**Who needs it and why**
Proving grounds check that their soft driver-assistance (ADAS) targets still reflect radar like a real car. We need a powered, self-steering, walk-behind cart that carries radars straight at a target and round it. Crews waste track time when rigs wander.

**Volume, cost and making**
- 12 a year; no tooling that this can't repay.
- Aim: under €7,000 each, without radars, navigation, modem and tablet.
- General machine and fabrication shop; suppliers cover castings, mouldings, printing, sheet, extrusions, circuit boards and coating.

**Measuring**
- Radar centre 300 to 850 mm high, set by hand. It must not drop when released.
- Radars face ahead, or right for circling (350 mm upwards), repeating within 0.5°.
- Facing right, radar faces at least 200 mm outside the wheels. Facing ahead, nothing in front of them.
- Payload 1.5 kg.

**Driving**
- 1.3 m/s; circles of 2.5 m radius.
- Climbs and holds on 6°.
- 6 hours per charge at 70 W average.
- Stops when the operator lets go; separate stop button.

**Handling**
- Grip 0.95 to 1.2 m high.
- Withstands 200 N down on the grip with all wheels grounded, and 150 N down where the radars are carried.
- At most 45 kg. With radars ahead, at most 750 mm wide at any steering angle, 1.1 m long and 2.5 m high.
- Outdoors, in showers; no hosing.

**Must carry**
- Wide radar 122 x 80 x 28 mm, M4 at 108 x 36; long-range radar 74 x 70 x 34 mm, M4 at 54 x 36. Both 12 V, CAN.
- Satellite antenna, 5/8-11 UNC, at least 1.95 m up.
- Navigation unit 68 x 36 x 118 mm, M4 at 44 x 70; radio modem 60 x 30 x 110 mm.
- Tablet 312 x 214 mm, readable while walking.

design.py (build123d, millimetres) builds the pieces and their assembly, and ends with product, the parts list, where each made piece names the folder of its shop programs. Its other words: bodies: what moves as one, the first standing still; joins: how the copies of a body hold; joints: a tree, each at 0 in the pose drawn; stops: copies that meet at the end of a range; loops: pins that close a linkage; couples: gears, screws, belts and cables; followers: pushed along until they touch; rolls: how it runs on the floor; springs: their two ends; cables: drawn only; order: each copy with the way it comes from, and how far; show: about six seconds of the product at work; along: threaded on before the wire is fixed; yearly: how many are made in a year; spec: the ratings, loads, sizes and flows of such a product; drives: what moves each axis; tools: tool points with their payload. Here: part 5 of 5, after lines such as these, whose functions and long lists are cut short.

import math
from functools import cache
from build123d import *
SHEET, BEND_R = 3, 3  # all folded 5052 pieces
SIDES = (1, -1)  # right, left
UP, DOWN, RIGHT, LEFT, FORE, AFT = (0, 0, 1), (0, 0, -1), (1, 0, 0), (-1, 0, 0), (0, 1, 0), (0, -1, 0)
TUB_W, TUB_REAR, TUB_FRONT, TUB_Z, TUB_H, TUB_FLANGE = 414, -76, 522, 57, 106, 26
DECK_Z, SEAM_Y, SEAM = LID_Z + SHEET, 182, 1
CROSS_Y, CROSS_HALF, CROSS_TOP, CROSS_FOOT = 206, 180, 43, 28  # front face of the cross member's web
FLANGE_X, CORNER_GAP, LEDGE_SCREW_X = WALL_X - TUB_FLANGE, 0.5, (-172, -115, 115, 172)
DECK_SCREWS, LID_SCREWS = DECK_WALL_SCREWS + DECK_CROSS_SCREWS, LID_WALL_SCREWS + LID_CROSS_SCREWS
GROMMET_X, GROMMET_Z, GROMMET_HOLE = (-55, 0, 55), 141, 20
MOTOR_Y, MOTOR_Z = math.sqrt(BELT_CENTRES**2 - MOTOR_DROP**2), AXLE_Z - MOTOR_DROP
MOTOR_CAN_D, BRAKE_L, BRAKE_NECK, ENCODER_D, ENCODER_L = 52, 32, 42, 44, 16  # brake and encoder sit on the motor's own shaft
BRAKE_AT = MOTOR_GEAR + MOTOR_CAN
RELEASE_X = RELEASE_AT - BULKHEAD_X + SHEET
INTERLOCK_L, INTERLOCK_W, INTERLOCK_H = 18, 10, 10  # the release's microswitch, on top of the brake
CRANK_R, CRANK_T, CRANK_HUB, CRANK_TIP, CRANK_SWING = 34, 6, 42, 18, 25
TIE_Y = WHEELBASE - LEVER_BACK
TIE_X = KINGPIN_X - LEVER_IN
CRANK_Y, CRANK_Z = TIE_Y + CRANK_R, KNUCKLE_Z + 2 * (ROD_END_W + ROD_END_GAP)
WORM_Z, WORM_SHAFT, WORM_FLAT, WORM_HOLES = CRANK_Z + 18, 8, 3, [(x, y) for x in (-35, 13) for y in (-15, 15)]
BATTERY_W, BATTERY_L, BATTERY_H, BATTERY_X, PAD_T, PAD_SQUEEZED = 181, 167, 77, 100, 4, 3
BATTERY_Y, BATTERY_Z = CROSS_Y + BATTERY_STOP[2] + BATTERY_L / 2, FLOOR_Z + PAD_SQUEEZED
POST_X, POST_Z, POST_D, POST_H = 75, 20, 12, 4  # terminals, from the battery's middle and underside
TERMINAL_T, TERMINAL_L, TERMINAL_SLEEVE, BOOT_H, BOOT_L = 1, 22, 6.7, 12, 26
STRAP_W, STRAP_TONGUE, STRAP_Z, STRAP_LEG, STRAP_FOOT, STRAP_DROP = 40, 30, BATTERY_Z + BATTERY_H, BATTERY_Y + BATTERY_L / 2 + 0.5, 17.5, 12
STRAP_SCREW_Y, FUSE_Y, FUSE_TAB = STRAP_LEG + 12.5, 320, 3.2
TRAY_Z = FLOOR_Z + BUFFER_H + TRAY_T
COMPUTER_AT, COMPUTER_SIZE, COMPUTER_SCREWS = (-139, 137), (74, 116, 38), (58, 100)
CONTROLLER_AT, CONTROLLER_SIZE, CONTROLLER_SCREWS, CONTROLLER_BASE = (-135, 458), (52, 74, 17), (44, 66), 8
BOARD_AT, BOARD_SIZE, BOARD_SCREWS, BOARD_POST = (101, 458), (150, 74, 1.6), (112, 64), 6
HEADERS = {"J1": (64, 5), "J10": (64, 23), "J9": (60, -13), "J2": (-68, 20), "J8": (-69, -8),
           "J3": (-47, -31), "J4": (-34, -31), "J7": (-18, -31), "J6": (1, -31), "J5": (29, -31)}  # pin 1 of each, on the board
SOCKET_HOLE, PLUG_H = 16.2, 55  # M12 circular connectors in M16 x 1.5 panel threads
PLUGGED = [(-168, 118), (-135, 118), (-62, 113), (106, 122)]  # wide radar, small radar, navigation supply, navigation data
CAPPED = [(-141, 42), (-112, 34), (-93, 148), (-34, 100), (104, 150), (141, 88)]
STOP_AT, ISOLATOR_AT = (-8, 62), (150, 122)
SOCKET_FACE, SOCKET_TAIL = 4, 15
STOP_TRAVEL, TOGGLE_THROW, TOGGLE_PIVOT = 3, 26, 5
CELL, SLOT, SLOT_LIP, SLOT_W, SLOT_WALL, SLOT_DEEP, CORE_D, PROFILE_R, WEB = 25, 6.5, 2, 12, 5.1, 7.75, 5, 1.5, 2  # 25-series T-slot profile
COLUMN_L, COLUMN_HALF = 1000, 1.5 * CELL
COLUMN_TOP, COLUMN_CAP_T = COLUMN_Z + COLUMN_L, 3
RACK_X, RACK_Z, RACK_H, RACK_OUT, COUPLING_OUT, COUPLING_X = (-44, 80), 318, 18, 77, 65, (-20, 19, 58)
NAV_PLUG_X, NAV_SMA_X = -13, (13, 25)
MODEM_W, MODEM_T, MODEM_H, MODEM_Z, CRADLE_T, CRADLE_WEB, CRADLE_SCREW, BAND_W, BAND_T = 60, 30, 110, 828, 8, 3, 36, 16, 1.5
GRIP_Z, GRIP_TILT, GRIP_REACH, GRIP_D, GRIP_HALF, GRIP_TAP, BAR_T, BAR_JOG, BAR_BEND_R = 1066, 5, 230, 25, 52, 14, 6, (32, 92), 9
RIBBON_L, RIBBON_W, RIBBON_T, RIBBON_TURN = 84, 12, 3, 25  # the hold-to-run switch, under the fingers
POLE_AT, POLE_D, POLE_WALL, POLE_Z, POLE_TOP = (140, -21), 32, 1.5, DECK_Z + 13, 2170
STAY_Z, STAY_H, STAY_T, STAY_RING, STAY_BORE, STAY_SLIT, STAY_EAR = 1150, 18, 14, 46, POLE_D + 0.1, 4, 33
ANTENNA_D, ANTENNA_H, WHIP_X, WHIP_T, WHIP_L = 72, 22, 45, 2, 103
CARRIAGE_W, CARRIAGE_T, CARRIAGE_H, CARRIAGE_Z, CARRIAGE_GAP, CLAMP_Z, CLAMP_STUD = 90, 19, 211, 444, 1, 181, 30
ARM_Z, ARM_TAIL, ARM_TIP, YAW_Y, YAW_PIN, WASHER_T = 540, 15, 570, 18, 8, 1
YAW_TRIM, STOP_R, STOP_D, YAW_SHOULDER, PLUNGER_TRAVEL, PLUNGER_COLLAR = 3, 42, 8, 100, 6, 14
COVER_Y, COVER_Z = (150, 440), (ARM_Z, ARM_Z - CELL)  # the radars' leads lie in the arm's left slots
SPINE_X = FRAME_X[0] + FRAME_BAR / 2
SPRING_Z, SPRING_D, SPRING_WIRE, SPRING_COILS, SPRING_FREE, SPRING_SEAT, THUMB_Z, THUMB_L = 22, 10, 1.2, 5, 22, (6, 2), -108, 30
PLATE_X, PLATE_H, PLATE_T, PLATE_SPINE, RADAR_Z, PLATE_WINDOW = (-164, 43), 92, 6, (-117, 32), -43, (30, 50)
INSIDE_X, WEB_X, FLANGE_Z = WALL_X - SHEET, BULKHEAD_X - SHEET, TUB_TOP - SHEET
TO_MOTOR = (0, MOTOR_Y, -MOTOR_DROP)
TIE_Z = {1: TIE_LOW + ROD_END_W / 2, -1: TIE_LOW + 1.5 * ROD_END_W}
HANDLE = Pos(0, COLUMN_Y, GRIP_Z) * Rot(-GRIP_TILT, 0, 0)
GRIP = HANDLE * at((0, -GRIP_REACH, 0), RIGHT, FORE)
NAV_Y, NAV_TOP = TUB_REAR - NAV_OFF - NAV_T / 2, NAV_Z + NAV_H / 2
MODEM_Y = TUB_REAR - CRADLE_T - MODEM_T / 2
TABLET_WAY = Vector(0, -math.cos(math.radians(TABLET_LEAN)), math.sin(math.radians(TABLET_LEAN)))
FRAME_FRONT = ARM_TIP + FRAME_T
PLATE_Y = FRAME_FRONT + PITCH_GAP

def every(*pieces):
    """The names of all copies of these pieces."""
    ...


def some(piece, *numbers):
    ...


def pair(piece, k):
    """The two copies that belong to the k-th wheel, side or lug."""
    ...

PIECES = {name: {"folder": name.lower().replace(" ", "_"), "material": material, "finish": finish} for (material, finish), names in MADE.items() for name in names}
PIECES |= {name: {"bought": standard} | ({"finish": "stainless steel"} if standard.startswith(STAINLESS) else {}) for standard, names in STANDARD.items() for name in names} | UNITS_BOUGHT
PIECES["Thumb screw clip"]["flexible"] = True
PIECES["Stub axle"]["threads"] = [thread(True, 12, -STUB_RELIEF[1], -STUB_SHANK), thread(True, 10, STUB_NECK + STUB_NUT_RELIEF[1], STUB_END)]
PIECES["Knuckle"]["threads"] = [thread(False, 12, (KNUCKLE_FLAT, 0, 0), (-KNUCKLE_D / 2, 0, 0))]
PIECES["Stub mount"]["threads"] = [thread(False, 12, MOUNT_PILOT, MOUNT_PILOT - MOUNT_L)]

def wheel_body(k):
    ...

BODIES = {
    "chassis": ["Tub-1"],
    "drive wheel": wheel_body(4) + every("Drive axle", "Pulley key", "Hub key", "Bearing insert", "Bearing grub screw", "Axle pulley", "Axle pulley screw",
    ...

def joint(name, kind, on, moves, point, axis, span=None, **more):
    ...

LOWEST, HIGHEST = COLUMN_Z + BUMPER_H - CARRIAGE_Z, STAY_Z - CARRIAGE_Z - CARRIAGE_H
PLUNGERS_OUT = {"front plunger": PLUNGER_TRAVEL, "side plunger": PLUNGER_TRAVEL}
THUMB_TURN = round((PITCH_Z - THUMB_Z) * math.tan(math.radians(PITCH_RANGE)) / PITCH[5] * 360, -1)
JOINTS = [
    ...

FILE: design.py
    joint("stop button", "slide", "chassis", "stop button", (*STOP_AT, DECK_Z), DOWN, [0, STOP_TRAVEL], holds_by=["Stop button head-1", "Stop button-1"]),
    joint("isolator", "hinge", "chassis", "isolator", (*ISOLATOR_AT, DECK_Z + TOGGLE_PIVOT), FORE, [0, TOGGLE_THROW], holds_by=["Isolator lever-1", "Isolator-1"]),
]


def joined(names, other, how):
    return [[name, other, how] for name in names]


FLOOR_NUTS = {"Right bulkhead-1": (1, 2), "Motor bulkhead-1": (3, 4, 5), "Cross member-1": (6, 7, 8)}
JOINS = [
    *joined(every("Ledge"), "Tub-1", "weld"),
    *[[nut, f"Ledge-{k // len(LEDGE_SCREW_X) + 1}", "press"] for k, nut in enumerate(every("Ledge nut"))],
    *joined(every("Tub nut", "Skirt nut", "Lug nut"), "Tub-1", "press"),
    *joined(every("Cross member nut"), "Cross member-1", "press"),
    *[join for sheet, numbers in FLOOR_NUTS.items() for join in joined(some("Floor nut", *numbers), sheet, "press")],
    *joined(pair("Foot nut", 1), "Right bulkhead-1", "press"),
    *joined(pair("Foot nut", 2), "Motor bulkhead-1", "press"),
    *[[stud, strap, "press"] for stud, strap in zip(every("Fuse stud"), every("Battery strap"))],
    *[[pin, lug, "press"] for pin, lug in zip(every("Lug dowel"), some("Kingpin lug", 1, 3))],
    *[[boot, f"Battery-{k // 2 + 1}", "press"] for k, boot in enumerate(every("Terminal boot"))],
    *[[bush, lug, "press"] for bush, lug in zip(every("Kingpin bush"), every("Kingpin lug"))],
    *[[outer, f"Free hub-{k // 2 + 1}", "press"] for k, outer in enumerate(every("Wheel bearing outer"))],
    *joined(every("Yaw stop"), "Lower yoke-1", "press"),
    *joined(every("Pitch pin"), "Pitch block-1", "press"),
    *joined(every("Battery pad", "Wiper", "Lid gasket"), "Tub-1", "glue"),
    *joined(every("Battery stop"), "Cross member-1", "glue"),
    *joined(every("Hole plug"), "Tub-1", "snap"),
    *joined(every("Cheek"), "Foot plate-1", "weld"),
    *joined(every("Cheek"), "Back plate-1", "weld"),
    *joined(every("Bumper"), "Foot plate-1", "glue"),
    *joined(every("Pole tie"), "Pole-1", "tie"),
    *joined(every("Pole foot", "Pole head"), "Pole-1", "glue"),
    *joined(every("Handle bar"), "Cup tray-1", "weld"),  # TIG, as are the crossbar, the foot and the ledges
    *joined(every("Handle bar"), "Crossbar-1", "weld"),
    *joined(every("Coupling"), "Coupling rack-1", "rests"),
    *joined(every("Modem", "Modem cradle"), "Modem band-1", "tie"),  # closed by hook and loop
    *joined(every("Lid spacer")[:len(LID_SCREWS)], "Lid-1", "glue"),
    *joined(every("Lid spacer")[len(LID_SCREWS):], "Rear deck-1", "glue"),
    *joined(every("Slot cover"), "Arm-1", "snap"),
    ["Sensor magnet-1", "Magnet holder-1", "glue"],
    ["Grip switch-1", "Grip-1", "glue"],
    ["Drink holder-1", "Cup tray-1", "rests"],
    ["Hood-1", "Navigation unit-1", "press"],  # plugged in, and held by two jack screws
    ["Hood-2", "Modem-1", "press"],  # plugged in, and held by two jack screws
    ["Pole stay-1", "Pole-1", "clamp"],
]


def put(names, way=None, travel=0, *further):
    """A step of the order: a name stands for all copies of that piece, a list for itself."""
    step = {"put": names if isinstance(names, list) else [names] if names[0] == "@" else every(names)}
    if further:
        return step | {"path": [Vector(way) * travel, *further]}
    return step | {"from": way, "travel": travel} if way else step


def group(name, *steps):
    return {"group": name, "steps": list(steps)}


def outward(k):
    """Of wheel k, counted right front, left front, left rear, right rear."""
    return RIGHT if k in (1, 4) else LEFT


def inward(k):
    return LEFT if k in (1, 4) else RIGHT


def by_sides(piece, travel, inner=False):
    names = every(piece)
    return [put(names[:len(names) // 2], LEFT if inner else RIGHT, travel), put(names[len(names) // 2:], RIGHT if inner else LEFT, travel)]


def knuckle_steps(k, side):
    upper, lower = 2 * k - 1, 2 * k
    return [
        group(f"lug {upper}", put([f"Kingpin lug-{upper}"]), put([f"Kingpin bush-{upper}"], DOWN, 12), put([f"Lug dowel-{k}"], inward(k), 12)),
        group(f"lug {lower}", put([f"Kingpin lug-{lower}"]), put([f"Kingpin bush-{lower}"], UP, 12)),
        put(f"@lug {upper}", outward(k), 20), put(pair("Lug screw", upper), outward(k), 50),
        put([f"Knuckle-{k}"], DOWN, 15, Vector(outward(k)) * 40), put([f"Stub axle-{k}"], outward(k), 25),
        put([f"{side} steering arm-1"], inward(k), 62, (0, -20, 0), (0, 0, 100)), put(pair("Steering arm screw", k), DOWN, 30),
        put(f"@lug {lower}", DOWN, 30), put(pair("Lug screw", lower), outward(k), 50),
    ]


def tie_rod_steps(k):
    inner, outer = 2 * k - 1, 2 * k
    return group(f"tie rod {k}", put([f"Tie rod-{k}"]), put([f"Rod lock nut-{inner}"], inward(k), 15), put([f"Rod lock nut-{outer}"], outward(k), 15),
                 put([f"Rod end-{inner}", f"Rod end ball-{inner}"], inward(k), 15), put([f"Rod end-{outer}", f"Rod end ball-{outer}"], outward(k), 15))


def rim_steps(k):
    """The bolts hold the rim's halves to the hub for good: an inflated wheel goes on and comes off with its hub, by the axle's nut or screw."""
    return [put(wheel_body(k)[:3], outward(k), 70), put(wheel_body(k)[3:], outward(k), 40)]


def wheel_steps(k):
    rings = lambda n: [f"Wheel bearing outer-{n}", f"Wheel bearing inner-{n}"]
    wheel = group(f"wheel {k}", put([f"Free hub-{k}"]), put(rings(2 * k - 1), inward(k), 45), put([f"Bearing spacer-{k}"], inward(k), 35), put(rings(2 * k), inward(k), 15),
                  put([f"Circlip-{k}"], inward(k), 6), *rim_steps(k))
    return [wheel, put(f"@wheel {k}", outward(k), 75), put([f"Axle nut-{k}"], outward(k), 40)]


def battery_steps(k):
    """Each battery gets its leads and boots on the bench, and is only plugged in."""
    battery = group(f"battery {k}", put([f"Battery-{k}"]), *[put(pair(piece, k), AFT, 15) for piece in ("Battery lug", "Terminal screw", "Terminal boot")])
    return [battery, put(f"@battery {k}", inward(k), 10.5, (0, 0, 110))]


RADIAL = Vector(TO_MOTOR).normalized()
ORDER = [
    put("Tub"), put("Ledge", UP, 10),
    *[put(some(piece, *numbers), DOWN, 5, Vector(way) * 25, (0, 0, 20))
      for piece, way, numbers in (("Ledge nut", FORE, (1, 2, 3, 4)), ("Ledge nut", AFT, (5, 6, 7, 8)), ("Tub nut", LEFT, (1, 2, 5, 6)), ("Tub nut", RIGHT, (3, 4, 7, 8)))],
    *[put([f"Skirt nut-{k}"], inward(k), 35, (0, 0, 40)) for k in (1, 2)],
    *[put(some("Lug nut", *range(4 * k - 3, 4 * k + 1)), inward(k), 35, (0, -30, 0), (0, 0, 100)) for k in (1, 2)],
    put("Backing plate", FORE, 30, (0, 0, 70)), put("Backing screw", AFT, 12),
    *[put([f"Wiper-{k}"], inward(k), 30, (0, -30, 0), (0, 0, 110)) for k in (1, 2)],
    *knuckle_steps(1, "Right"), *knuckle_steps(2, "Left"),
    group("right bulkhead", put("Right bulkhead"), put(some("Floor nut", 1, 2), UP, 5), put(pair("Foot nut", 1), DOWN, 5)),
    group("motor bulkhead", put("Motor bulkhead"), put(some("Floor nut", 3, 4, 5), UP, 5), put(pair("Foot nut", 2), DOWN, 5),
          put(["Bearing housing-2", "Bearing insert-2"], RIGHT, 40), put(pair("Bearing bolt", 2), LEFT, 35), put(pair("Bearing nut", 2), RIGHT, 20),
          put(every("Drive motor", "Drive motor shaft", "Brake", "Brake release", "Motor encoder"), RIGHT, 40), put("Motor screw", LEFT, 15)),
    group("drive", put("Drive axle"), put("@right bulkhead", RIGHT, 250),
          put("@motor bulkhead", LEFT, 180), put(["Bearing grub screw-2"], UP, 10), put("Pulley key", RADIAL, 8),
          put(["Bearing housing-1", "Bearing insert-1"], RIGHT, 100), put(["Bearing grub screw-1"], UP, 10)),
    put("@drive", LEFT, 85, (0, 16, 0), (0, 0, 120)), put(some("Floor screw", 1, 2, 3, 4, 5), DOWN, 12), put("Release sleeve", DOWN, 20), put("Release handle", DOWN, 20),
    put(pair("Bearing bolt", 1), RIGHT, 35), put(pair("Bearing nut", 1), LEFT, 30, (0, 10, 0), (0, 0, 70)),
    *[group(name.lower(), put(name), put(f"{name} screw", RADIAL, 12)) for name in ("Axle pulley", "Motor pulley")],
    put("@axle pulley", LEFT, 32, (0, 0, 110)), put("@motor pulley", LEFT, 32, (0, 0, 110)),
    {"put": ["Belt-1"], "in_place": "wound"},  # the belt is endless: it is laid round the axle's pulley and goes on with the motor's
    put("Stub mount", RIGHT, 50, (0, 0, 100)), put("Stub mount screw", LEFT, 15), put(["Stub axle-3"], LEFT, 25),
    put("Sensor standoff", UP, 110), put(pair("Sensor screw", 1), DOWN, 10), put("Angle sensor", UP, 90), put(pair("Sensor screw", 2), UP, 90),
    tie_rod_steps(1), tie_rod_steps(2),
    group("crank", put("Slip hub"), put("Steering crank", DOWN, 18), put("Slip hub nut", DOWN, 10), put("Magnet holder", DOWN, 12), put("Holder screw", DOWN, 22), put("Sensor magnet", DOWN, 5)),
    group("steering gear", put("Steering shelf"), put(every("Steering motor", "Steering motor shaft"), UP, 60), put("Steering motor screw", DOWN, 12),
          put("@crank", DOWN, 15), put("Crank screw", LEFT, 12), put(["Rod end spacer-2"], DOWN, 5),
          put("@tie rod 2", DOWN, 10), put("@tie rod 1", DOWN, 10), put("Crank pin", DOWN, 30)),
    put(["Rod end spacer-1", "Tie pin spacer-1"], UP, 90),
    put("@steering gear", UP, 1, (0, -40, 0), (0, 0, 100)), put("Ballast", FORE, 15), put("Shelf screw", FORE, 22),
    put("Shelf post", AFT, 25, (0, 0, 110)), put(some("Floor screw", 9, 10), DOWN, 12),
    put(every("Right tie pin", "Left tie pin"), UP, 100), put("Tie pin nut", DOWN, 30), put("Hole plug", DOWN, 8),
    put(every("Motor controller", "Board standoff"), UP, 50), put("Controller screw", UP, 50), put("Power board", UP, 40), put("Board screw", UP, 40),
    group("electronics", put("Electronics tray"), put("Computer", UP, 10), put("Electronics screw", DOWN, 8), put("Rubber mount", DOWN, 10), put("Tray screw", UP, 8)),
    put("@electronics", FORE, 90, (20, 0, 0), (0, 0, 110)), put("Mount screw", DOWN, 10),
    group("cross member", put("Cross member"), put("Cross member nut", DOWN, 5), put(some("Floor nut", 6, 7, 8), UP, 5), put("Grommet", FORE, 8), put("Battery stop", FORE, 10)),
    put("@cross member", FORE, 40, (0, 0, 110)), put(some("Floor screw", 6, 7, 8), DOWN, 12),
    *[put([f"Battery pad-{k}"], inward(k), 8, (0, 0, 110)) for k in (1, 2)], *battery_steps(1), *battery_steps(2),
    *[group(f"strap {k}", put([f"Battery strap-{k}"]), put([f"Fuse stud-{k}"], DOWN, 15)) for k in (1, 2)],
    *[put(f"@strap {k}", FORE, 6.5, (0, 0, 16), Vector(inward(k)) * 14, (0, 0, 100)) for k in (1, 2)],
    put("Strap screw", UP, 45), put("Main fuse", UP, 25), put("Fuse nut", UP, 25), put("Lid gasket", UP, 10),
    group("deck", put("Rear deck"), put(every("Lid spacer")[len(LID_SCREWS):], DOWN, 5),
          put(every("Socket", "Radar socket", "Supply socket", "Data socket", "Charging socket", "Stop button", "Stop button head"), UP, 35), put("Panel nut", DOWN, 32),
          put(every("Isolator", "Isolator lever"), DOWN, 14, (2.5, 0, 0), (0, 0, -20)),
          put("Isolator nut", UP, 11, (-2.5, 0, 0), (0, 0, 20)), put("Pole bolt", DOWN, 32), put("Pole nut", UP, 30)),
    put("@deck", UP, 40), put("Deck screw", UP, 12),
    group("lid", put("Lid"), put(every("Lid spacer")[:len(LID_SCREWS)], DOWN, 40), *[put([f"Handle bail-{k}"] + pair("Handle block", k), outward(k), 15) for k in (1, 2)], *by_sides("Handle block screw", 12, True)),
    put("@lid", UP, 40), put("Lid screw", UP, 14), *by_sides("Skirt sleeve", 8), *by_sides("Skirt screw", 12),
    *[step for k in (1, 2, 3) for step in wheel_steps(k)], put("Hub washer", RIGHT, 50), put("Hub key", RADIAL, 8),
    group("wheel 4", put("Drive hub"), *rim_steps(4)), put("@wheel 4", RIGHT, 75), put("Hub cap", RIGHT, 25), put("Hub screw", RIGHT, 25),
    group("foot", put("Foot plate"), put("Back plate", AFT, 20), *by_sides("Cheek", 10), put("Bumper", UP, 5)),
    group("column", put("Column"), put("Slot nut", UP, COLUMN_L), put("@foot", DOWN, 150), put("Column screw", DOWN, 75), put("Back plate screw", AFT, 22), *by_sides("Cheek screw", 14)),
    put("@column", UP, 60), put("Foot screw", UP, 18), put("Wall screw", AFT, 22),
    group("radar head", put("Radar plate"), put("Pitch block", AFT, 10), put("Pitch block screw", FORE, 18),
          put(every("Wide radar", "Wide radome", "Small radar", "Small radome"), FORE, 10), put("Radar screw", AFT, 14)),
    group("arm", put("Arm"), put("Index strip", AFT, 100), put("Index screw", UP, 10), put("Head frame", FORE, 10), put("Frame screw", FORE, 22),
          put("Tip post", AFT, 10), put("Post nut", DOWN, 70), put("Post screw", FORE, 14),
          put("Thumb screw", AFT, 32), put("Thumb screw clip", DOWN, 10), put("Pitch spring", FORE, 10), put("@radar head", FORE, 25), put(["Pitch pin-1"], LEFT, 45), put(["Pitch pin-2"], RIGHT, 50)),
    group("lower yoke", put("Lower yoke"), put("Yaw stop", DOWN, 26)),
    group("carriage", put("@arm"), put(["Thrust washer-1"], DOWN, 5), put("@lower yoke", DOWN, 20), put(["Thrust washer-2"], UP, 5), put("Upper yoke", UP, 10),
          put("Yaw pin", UP, 115), put("Yaw washer", DOWN, 15), put("Yaw nut", DOWN, 15),
          put("Carriage", AFT, 10), put("Yoke screw", AFT, 27), put("Slide", AFT, 15), put("Slide screw", FORE, 22), put("Drag pin", AFT, 32),
          *[put([f"Plunger body-{k}", f"Plunger pin-{k}"], UP, 22) for k in (1, 2)]),
    put("@carriage", UP, COLUMN_TOP - CARRIAGE_Z + 5), put("Clamp knob", FORE, 32), put("Slot cover", LEFT, 10),
    put("Coupling rack", AFT, 20), put("Rack washer", AFT, 85), put("Rack screw", AFT, 85), put("Coupling", UP, 45),
    group("navigation", put("Navigation bracket"), put("Navigation unit", AFT, 10), put("Navigation screw", FORE, 10)),
    put("@navigation", AFT, 30), *by_sides("Bracket screw", 12), put(["Hood-1", "SMA plug-1"], UP, 10), put("Wi-Fi antenna", UP, 30),
    put("Modem cradle", AFT, 10), put("Cradle washer", AFT, 10), put("Cradle screw", AFT, 15), put(every("Modem", "Modem screen"), AFT, 35), {"put": ["Modem band-1"], "in_place": "tied"},
    put(["Hood-2"], DOWN, 12), put("TNC plug", UP, 8),
    group("handle", put("Crossbar"), *by_sides("Handle bar", 10), put("Cup tray", DOWN, 10), put("Grip", AFT, 30), *by_sides("Grip screw", 18),
          put("Grip switch", Plane(GRIP * Rot(0, 0, -RIBBON_TURN)).x_dir, 6)),
    put("@handle", AFT, 35), *by_sides("Bar screw", 14), put("Crossbar screw", AFT, 20, (0, 0, 20)), put("Drink holder", Plane(HANDLE).z_dir, 105),
    put("Stay nut", UP, 25), put("Pole stay", FORE, 10), put("Stay knob", FORE, 22),
    group("pole", put("Pole"), put("Pole foot", DOWN, 25), put("Pole head", UP, 40)),
    put("@pole", UP, STAY_Z), put("Stay screw", RIGHT, 22), put("Whip plate", UP, 20), put("Whip", DOWN, 10), put("Whip nut", UP, 8), put("Satellite antenna", UP, 15),
    put("Column cap", UP, 10), put("Cap screw", UP, 18), put(every("Base ball", "Socket arm", "Tablet ball"), UP, 18), put(every("Tablet", "Tablet screen"), TABLET_WAY, 12),
    put(every("Plug", "Supply plug", "Data plug"), UP, 12), put("Socket cap", UP, 10), {"put": every("Pole tie"), "in_place": "tied"},
]


def cable(d, *points, finish="black rubber"):
    """A smooth lead through points; a point on a moving body starts with that body's name."""
    points = [tuple(p) for p in points]
    bodies = [p[0] if isinstance(p[0], str) else "chassis" for p in points]
    way = [Vector(*p[-3:]) for p in points]
    heading = [((b - p).normalized() if b != p else Vector()) + ((p - a).normalized() if a != p else Vector()) for a, p, b in zip(way[:1] + way, way, way[1:] + way[-1:])]
    return {"d": d, "finish": finish, "through": [[body, p, h.normalized()] for body, p, h in zip(bodies, way, heading)]}


def coil(x, y, z, r, turns):
    """Spare length wound up beside the pole, from its right side downward."""
    return [(x + r * math.cos(k * math.pi / 3), y - 0.75 * k, z - r * math.sin(k * math.pi / 3)) for k in range(6 * turns)]

def header(name, toward):
    """A lead arches out of its plug on the power board, toward a way along the floor."""
    x, y = HEADERS[name]
    foot = Vector(BOARD_AT[0] + x, BOARD_AT[1] + y, WORM_Z + BOARD_POST + BOARD_SIZE[2] + 11)
    return foot, foot + Vector(toward).normalized() * 14 + Vector(0, 0, 14)


def aft(grommet, across, high):
    """A lead's way back over the batteries and through a grommet, so far off its middle."""
    x = GROMMET_X[grommet] + across
    return [(x + across, 370, 153 + high), (x + across, 255, 153 + high), (x, CROSS_Y + 6, GROMMET_Z + high + 2), (x, CROSS_Y - 12, GROMMET_Z + high)]


def battery_leads(s, name, *way):
    """Plus through the battery's own fuse, and minus, to one keyed plug."""
    x, y = s * BATTERY_X, BATTERY_Y - BATTERY_L / 2 - POST_H - 2.8
    rise = lambda k: [(x + k * POST_X, y, BATTERY_Z + POST_Z + TERMINAL_L - 4), (x + k * POST_X, y, 130), (x + k * (POST_X - 4), y + 18, FUSE_TOP)]
    plug = [*way, *header(name, Vector(way[-1][0] - BOARD_AT[0] - HEADERS[name][0], way[-1][1] - BOARD_AT[1] - HEADERS[name][1]))[::-1]]
    return [cable(4, *rise(1), (x + 40, FUSE_Y - 42, FUSE_TOP), (x + 7, FUSE_Y - 37, FUSE_TOP), finish=RED),
            cable(4, (x + 7, FUSE_Y - 14, FUSE_TOP), (x + 30, FUSE_Y - 8, FUSE_TOP), (x + 48, FUSE_Y + 25, FUSE_TOP), *plug, finish=RED),
            cable(4, *rise(-1), (x - POST_X + 12, FUSE_Y, FUSE_TOP - 3), (x - 15, 365, FUSE_TOP - 3), *plug)]


def into_socket(spot):
    return (*spot, DECK_Z - SOCKET_TAIL - 12), (*spot, DECK_Z - SOCKET_TAIL - 4)


def into_plug(spot):
    return (*spot, DECK_Z + PLUG_H + 25), (*spot, DECK_Z + PLUG_H)


def along_arm(k):
    """A radar's lead goes into a slot of the arm, under the cover strip, and out again short of the yokes."""
    rear, front = COVER_Y
    return [("arm", -24, front + 50, COVER_Z[k])] + [("arm", IN_SLOT, y, COVER_Z[k]) for y in (front + 15, front, rear, rear - 15)] + [("arm", -24 - 6 * k, rear - 40, COVER_Z[k]), ("arm", -24 - 6 * k, 88, 492)]


def service_loop(k):
    """The slack of a radar's lead: it lies on the deck, and lifts off as the carriage rises."""
    x, y, low = PLUGGED[k][0], 8 * k, DECK_Z + 13 + 6 * k
    return [(-24, 56 + y, 325), (-58, 62 + y, 270), (-92, 92 + y, 215), (-112, 165 + y, low), (-124, 260 + y, low), (x + 16, 320 + y, low + 25), (x, 290 + y, 255), (x, 195, 292), (x, 132, 280)]


def harness(k):
    """One of the navigation unit's leads; they run together through the loop behind the column."""
    x, z, top = 5 * k - 5, 4 * (k % 2), RACK_Z + RACK_H + 13
    loop = [(x + 8, -125, 660 + z), (x + 35, -185, 688 + z), (x + 62, -265, 665 + z), (x + 72, -292 - z, 615), (x + 65, -270 - z, 565), (x / 2 + COUPLING_X[k] / 2 + 45, -215, 490)]
    return cable(5, (NAV_PLUG_X + x / 2, NAV_Y, NAV_TOP + 44), (NAV_PLUG_X + x, NAV_Y, 580), *loop, (COUPLING_X[k] + 4, -150, top + 40), (COUPLING_X[k], TUB_REAR - COUPLING_OUT, top))


RED, GREY = "#b02018 plastic", "#b4b7b9 plastic"
COMPUTER_PORTS, CONTROLLER_TOP, COUPLING_TAIL = COMPUTER_AT[0] + COMPUTER_SIZE[0] / 2, WORM_Z + CONTROLLER_SIZE[2] + 1, (TUB_REAR - COUPLING_OUT, RACK_Z - 22)
MOTOR_END, MOTOR_TOP, FUSE_TOP, IN_SLOT = BRAKE_AT - WEB_X, MOTOR_Z + MOTOR_CAN_D / 2, STRAP_Z + SHEET + 8, 4.8 - CELL / 2
ISOLATOR_TABS, INTERLOCK_TABS = DECK_Z - SHEET - 28, MOTOR_TOP + INTERLOCK_H / 2
# Rails and leads, those inside the tub. Every lead to the power board ends in a latching plug under the lid; only the two batteries' plugs are alike:
#   25.6 V, 15 A: each battery through a fuse of its own to J1 or J10, which the board puts in series; out to the isolator and back over J9
#   29.2 V, 5 A from a charger outside: charging socket, J9, 7.5 A fuse, the pack's plus. It charges with the isolator open
#   25.6 V, 10 A fuse, behind the relays K1 and K2 in series: J2 to the motor controller (drive motor 2.2 A rated and held to 5.8 A, steering motor 0.6 A and held to 1.2 A)
#   25.6 V, 2 A fuse: J5 to the computer (0.5 A), J8 to the controller's logic (0.1 A), and the board's converter
#   12 V, 2 A, from that converter: J6 to both radar sockets, A-coded (0.9 A)
#   25.6 V, 2 A fuse: J7 to the B-coded socket of navigation unit and modem (0.4 A), which is fed over the harness's middle coupling; and the stop loop (0.5 A)
#   stop loop: J7 pin 1, the B-coded socket, the harness's left coupling, the grip switch (held to run) and back to J7 pin 4; then, inside the tub, J4 pin 3,
#     the isolator's second pole, the brake release's microswitch, the stop button, J4 pin 1. It alone feeds both relay coils and the brake (J3, 0.37 A), so the brake falls when it opens,
#     whatever the rolling motor generates. The coils' feed stays in the tub, so no short outside gets past isolator or stop button
#   that microswitch is closed only with the hand release at rest, so the cart cannot drive with its brake lifted by hand; its leads are on locking push-on tabs
#   the grip switch's return has a screen of its own at 0 V from the switch to J7, and only 0 V pins beside it, so a crushed lead or a bent pin blows the fuse:
#     B-coded socket and plug: 1 supply, 3 return, 2, 4 and 5 at 0 V; left coupling: 1 supply, 5 return, 2, 4, 6 and 9 at 0 V
#   J8: the controller reads the grip switch's return and the loop's end, each on an input of its own. K1 precharges it through 47 ohm; only on a new start does it
#     close K2 and lift the brake, not unless it has seen the grip let go since the last run or power-up, and not if its supply shows a welded contact
#   5 V, 0.1 A, from the motor controller: the drive motor's encoder and the steering angle sensor, which it reads
#   the computer has USB to the controller, one CAN port for each radar, Ethernet to the navigation unit (D-coded socket), and the service sockets (8 pins, no supply)
#   the tablet runs on its own cell and links by Wi-Fi. The Wi-Fi antenna screws straight into its unit
CABLES = [
    *battery_leads(1, "J1", (152, 400, 152), (150, 430, 157)),
    *battery_leads(-1, "J10", (-20, 382, 159), (80, 400, 159), (135, 425, 160), (146, 452, 159)),
    cable(4, *header("J9", (-1, -2, 0)), (120, 398, 154), *aft(2, 3.5, 2), (80, 168, 136), (128, 150, 122), (148, 130, 124), (*ISOLATOR_AT, ISOLATOR_TABS), finish=RED),
    cable(4, *header("J9", (-2, -2, 0)), (115, 402, 149), *aft(2, 3, -2.5), (78, 164, 131), (118, 146, 122), (138, 130, 125), (ISOLATOR_AT[0] - 9.5, ISOLATOR_AT[1], ISOLATOR_TABS), finish=RED),
    cable(5, *header("J9", (-1, -3, 0)), (125, 392, 149), *aft(2, -2, -3), (74, 176, 130), (140, 162, 114), (168, 125, 112), (153, 94, 120), *into_socket(CAPPED[5])),
    cable(6, *header("J2", (-1, 1, 0)), (-20, 487, 152), (-90, 488, 154), (-116, 489, 153), (-127, 488, CONTROLLER_TOP)),
    cable(4, *header("J8", (-1, -2, 0)), (-10, 426, 152), (-80, 428, 152), (-112, 440, 154), (-126, 446, CONTROLLER_TOP - 1), finish=GREY),
    cable(4, *header("J5", (-1, -2, 0)), (60, 390, 146), (-20, 388, 146), *aft(0, 3, -3), (-64, 170, 128), (-82, 152, 108), (COMPUTER_PORTS, 146, 100)),
    *[cable(3, *header("J6", (-1, -2, 0)), (50, 400 - 4 * k, 150), (-25, 396 - 4 * k, 150), *aft(0, 4 * k - 2, 3), (-75, 168 - 5 * k, 136), (x + 30, y + 12, 128), *into_socket((x, y)))
      for k, (x, y) in enumerate(PLUGGED[:2])],
    cable(3, *header("J4", AFT), *aft(2, -2, 3), (72, 172, 140), (122, 140, 131), (143, 118, 127), (ISOLATOR_AT[0], ISOLATOR_AT[1] - 6, ISOLATOR_TABS), finish=GREY),
    cable(3, (ISOLATOR_AT[0] - 9.5, ISOLATOR_AT[1] - 6, ISOLATOR_TABS), (130, 106, 129), (MOTOR_END + BRAKE_L, MOTOR_Y, INTERLOCK_TABS), finish=GREY),
    cable(3, (RELEASE_X, MOTOR_Y - INTERLOCK_W / 2, INTERLOCK_TABS), (94, 82, 129), (76, 79, 133), (30, 80, 138), (STOP_AT[0] + 5, STOP_AT[1] + 5, 140), finish=GREY),
    cable(3, *header("J4", (-1, -1, 0)), (50, 392, 153), (16, 386, 148), *aft(1, 0, 4), (-8, 160, 143), (-18, 100, 140), (STOP_AT[0] - 5, STOP_AT[1] + 5, 140), finish=GREY),
    cable(4, *header("J7", (-1, -1, 0)), (18, 414, 160), (4, 384, 155), *aft(1, -3.5, 2), (-22, 162, 138), (-32, 132, 123), (-56, 118, 127), *into_socket(PLUGGED[2])),
    cable(3, *header("J3", (-1, -1, 0)), *aft(1, 3.5, 2), (30, 160, 140), (72, 118, 140), (MOTOR_END + 8, MOTOR_Y + 4, MOTOR_TOP + 8), (MOTOR_END + 10, MOTOR_Y, MOTOR_TOP - 1)),
    cable(5, (-125, 428, CONTROLLER_TOP), (-116, 418, 155), (-60, 404, 152), *aft(1, -1.5, -3), (16, 164, 132), (48, 140, 112), (MOTOR_END - 10, MOTOR_Y + MOTOR_CAN_D / 2, MOTOR_Z), finish=RED),
    cable(3, (-130, 440, CONTROLLER_TOP - 1), (-122, 428, 157), (-60, 412, 154), *aft(1, 3.5, -2), (40, 166, 128), (100, 142, 108), (MOTOR_END + BRAKE_L + 8, MOTOR_Y + ENCODER_D / 2, MOTOR_Z), finish=GREY),
    cable(5, (-143, 488, CONTROLLER_TOP), (-138, 478, 157), (-116, 464, 154), (-95, CRANK_Y, WORM_Z + 16.5)),
    cable(3, (-144, 470, CONTROLLER_TOP - 1), (-158, 472, 152), (-180, 474, 142), (-187, 478, 122), (-170, 492, 106), (-60, 502, 92), (-12, 492, 84), (0, CRANK_Y + 11, 84), finish=GREY),
    cable(4, (-144, 442, CONTROLLER_TOP - 1), (-140, 428, 158), (-110, 400, 156), *aft(0, -3, -2), (-70, 184, 128), (-84, 184, 104), (COMPUTER_PORTS, 186, 94), finish=GREY),
    cable(4, (COMPUTER_PORTS, 172, 104), (-80, 172, 108), (-30, 168, 122), (50, 150, 128), (92, 130, 130), *into_socket(PLUGGED[3]), finish=GREY),
    cable(3, (-137, 440, CONTROLLER_TOP - 1), (-130, 426, 159), (-60, 408, 158), *aft(1, 0, 0.5), (30, 174, 138), (84, 158, 132), *into_socket(CAPPED[4]), finish=GREY),
    *[cable(3, (x + 6, y - 14, TRAY_Z + COMPUTER_SIZE[2]), *into_socket((x, y)), finish=GREY) for x, y in PLUGGED[:2]],
    *[cable(3, (x, 79, 100), (x, 62, 106), *into_socket((x, y)), finish=GREY) for x, y in CAPPED[:2]],
    cable(3, (COMPUTER_PORTS, 160, 104), (-92, 157, 114), *into_socket(CAPPED[2]), finish=GREY),
    cable(3, (COMPUTER_PORTS, 138, 104), (-86, 139, 113), (-55, 138, 122), (-38, 114, 130), *into_socket(CAPPED[3]), finish=GREY),

    cable(4, *[(HANDLE * Pos(*p)).position for p in ((-RIBBON_L / 2, 13 - GRIP_REACH, -6), (-48, -190, -12), (-51, -165, -20), (-51, -110, -19), (-49, -70, -19), (-42, -42, -23))], (-37, -88, 1022),
          (-36, -82, 985), (-36, -81, 900), (-36, -81, 680), (-36, -84, 620), (-39, -114, 510), (-34, -143, 420), (COUPLING_X[0] - 7, COUPLING_TAIL[0], RACK_Z + RACK_H + 13)),
    cable(4, (96, -21, 2192), (78, -21, 2203), (52, -21, 2210), (38, -21, 2185), (44, -21, 2125), (64, -21, 2010), (94, -15, 1835), (122, -2, 1660), (140, 0, 1500), (152, -2, 1300),
          (170, -10, 1160), (184, -36, 1060), *coil(140, -42, 1003, 47, 3), (205, -56, 1010), (243, -52, 960), (250, -48, 900), (215, -48, 805), (142, -60, 759), (58, -88, 712),
          (22, -102, 660), (NAV_SMA_X[0], NAV_Y, 560), (NAV_SMA_X[0], NAV_Y, NAV_TOP + 18)),
    cable(3, (POLE_AT[0] + WHIP_X - 3, -10, 2170), (170, 6, 2150), (156, 2, 2080), (179, -5, 1950), (194, -5, 1765), (198, -5, 1615), (230, -5, 1530), (252, -5, 1420), (242, -5, 1340),
          *coil(197, 0, 1250, 36, 3), (222, -18, 1205), (215, -25, 1150), (205, -35, 1100), (185, -50, 1110), (168, -60, 1170), (125, -68, 1178), (85, -80, 1090), (64, -95, 1010), (48, MODEM_Y, 925),
          (12, MODEM_Y, MODEM_Z + MODEM_H / 2 + 23)),
    *[harness(k) for k in range(len(COUPLING_X))],
    cable(4, (0, MODEM_Y, MODEM_Z - MODEM_H / 2 - 44), (4, -104, 695), (22, -140, 600), (56, -205, 535), (80, -200, 460), (70, -176, 380), (52, -168, 305), (34, -158, 268), (21, -143, 274),
          (COUPLING_X[1], *COUPLING_TAIL)),
    cable(5, (COUPLING_X[0], *COUPLING_TAIL), (-24, -141, 272), (-50, -130, 240), (-74, -75, 232), (-78, 20, 250), (-68, 92, 268), *into_plug(PLUGGED[2])),
    cable(4, (COUPLING_X[2], *COUPLING_TAIL), (58, -140, 270), (66, -135, 220), (112, -122, 186), (160, -85, 175), (180, -20, 175), (160, 32, 180), (100, 42, 200), (68, 55, 260), (80, 85, 335),
          (108, 112, 315), *into_plug(PLUGGED[3]), finish="dark grey plastic"),
    cable(5, ("radar head", -182, 612, 500), ("radar head", -200, 598, 497), ("radar head", -182, 562, 490), ("arm", -100, 525, 500), *along_arm(0), *service_loop(0), *into_plug(PLUGGED[0]), finish=GREY),
    cable(5, ("radar head", 19, 612, 446), ("radar head", 19, 604, 420), ("arm", 8, 565, 404), ("arm", -22, 530, 440), *along_arm(1), *service_loop(1), *into_plug(PLUGGED[1]), finish=GREY),
]

product = {
    "name": "ADAS test target verification cart",
    "yearly": 12,
    "pieces": PIECES,
    "bodies": BODIES,
    "joins": JOINS,
    "joints": JOINTS,
    "stops": [
        {"joint": "arm height", "at": LOWEST, "between": ["Carriage-1", "Bumper-1"]},
        {"joint": "arm height", "at": HIGHEST, "between": ["Carriage-1", "Pole stay-1"]},
        {"joint": "arm yaw", "at": -YAW_TRIM, "between": ["Arm-1", "Yaw stop-1"]},
        {"joint": "arm yaw", "at": 90 + YAW_TRIM, "between": ["Arm-1", "Yaw stop-2"]},
        {"joint": "pitch screw", "at": -THUMB_TURN, "between": ["Thumb screw clip-1", "Head frame-1"]},
    ],
    "loops": [{"between": [f"{side} tie rod", f"{side} knuckle"], "at": (s * TIE_X, TIE_Y, TIE_Z[s]), "axis": UP} for s, side in zip(SIDES, ("right", "left"))],
    "couples": [{"follows": "drive motor", "drive": "drive", "between": ["Motor pulley-1", "Axle pulley-1"], "belt": "Belt-1"}],
    "followers": [{"joint": "radar pitch", "between": ["Radar plate-1", "Thumb screw-1"], "toward": -1}],
    "springs": [{"copy": "Pitch spring-1", "from": ["arm", (SPINE_X, FRAME_FRONT - SPRING_SEAT[0], ARM_Z + SPRING_Z)], "to": ["radar head", (SPINE_X, PLATE_Y + SPRING_SEAT[1], ARM_Z + SPRING_Z)]}],
    "rolls": {"along": FORE, "wheels": [["right front wheel", "Tyre-1"], ["left front wheel", "Tyre-2"], ["left rear wheel", "Tyre-3"], ["drive", "Tyre-4"]], "driven_by": "drive"},
    "drives": [
        {"joint": "drive", "by": ["Drive motor-1", "Drive motor shaft-1"], "rated": 3, "peak": 8, "speed": 690, "brake": True},
        {"joint": "steering", "by": ["Steering motor-1", "Steering motor shaft-1"], "rated": 3.5, "peak": 7, "speed": 48},
    ],
    "tools": [{"on": "Radar plate-1", "at": (0, PLATE_Y + PLATE_T, ARM_Z + RADAR_Z), "payload_kg": 1.5}],
    "cables": CABLES,
    "order": ORDER,
    "show": [
        {"move": {"clamp": 360}, "seconds": 0.3},
        {"move": {"arm height": 300, "tablet swivel.turn": -25}, "seconds": 1},
        {"move": {"clamp": 0, "pitch screw": THUMB_TURN / 2}, "seconds": 0.4},
        {"move": {"drive": 240}, "seconds": 1.3},
        {"move": PLUNGERS_OUT | {"steering": CRANK_SWING}, "seconds": 0.6},
        {"move": {"arm yaw": 90, "steering": -CRANK_SWING}, "seconds": 1.2},
        {"move": dict.fromkeys(PLUNGERS_OUT, 0), "seconds": 0.2},
        {"move": {"drive": 400, "steering": -3}, "seconds": 1.2},
    ],
    "spec": {
        "grams": 42000,
        "volts": 25.6, "watts": 70, "run_hours": 6,
        "loads": [{"on": "Grip-1", "newtons": 200, "way": DOWN}, {"on": "Arm-1", "newtons": 150, "way": DOWN, "at": (0, ARM_TIP, ARM_Z)}],
    },
}
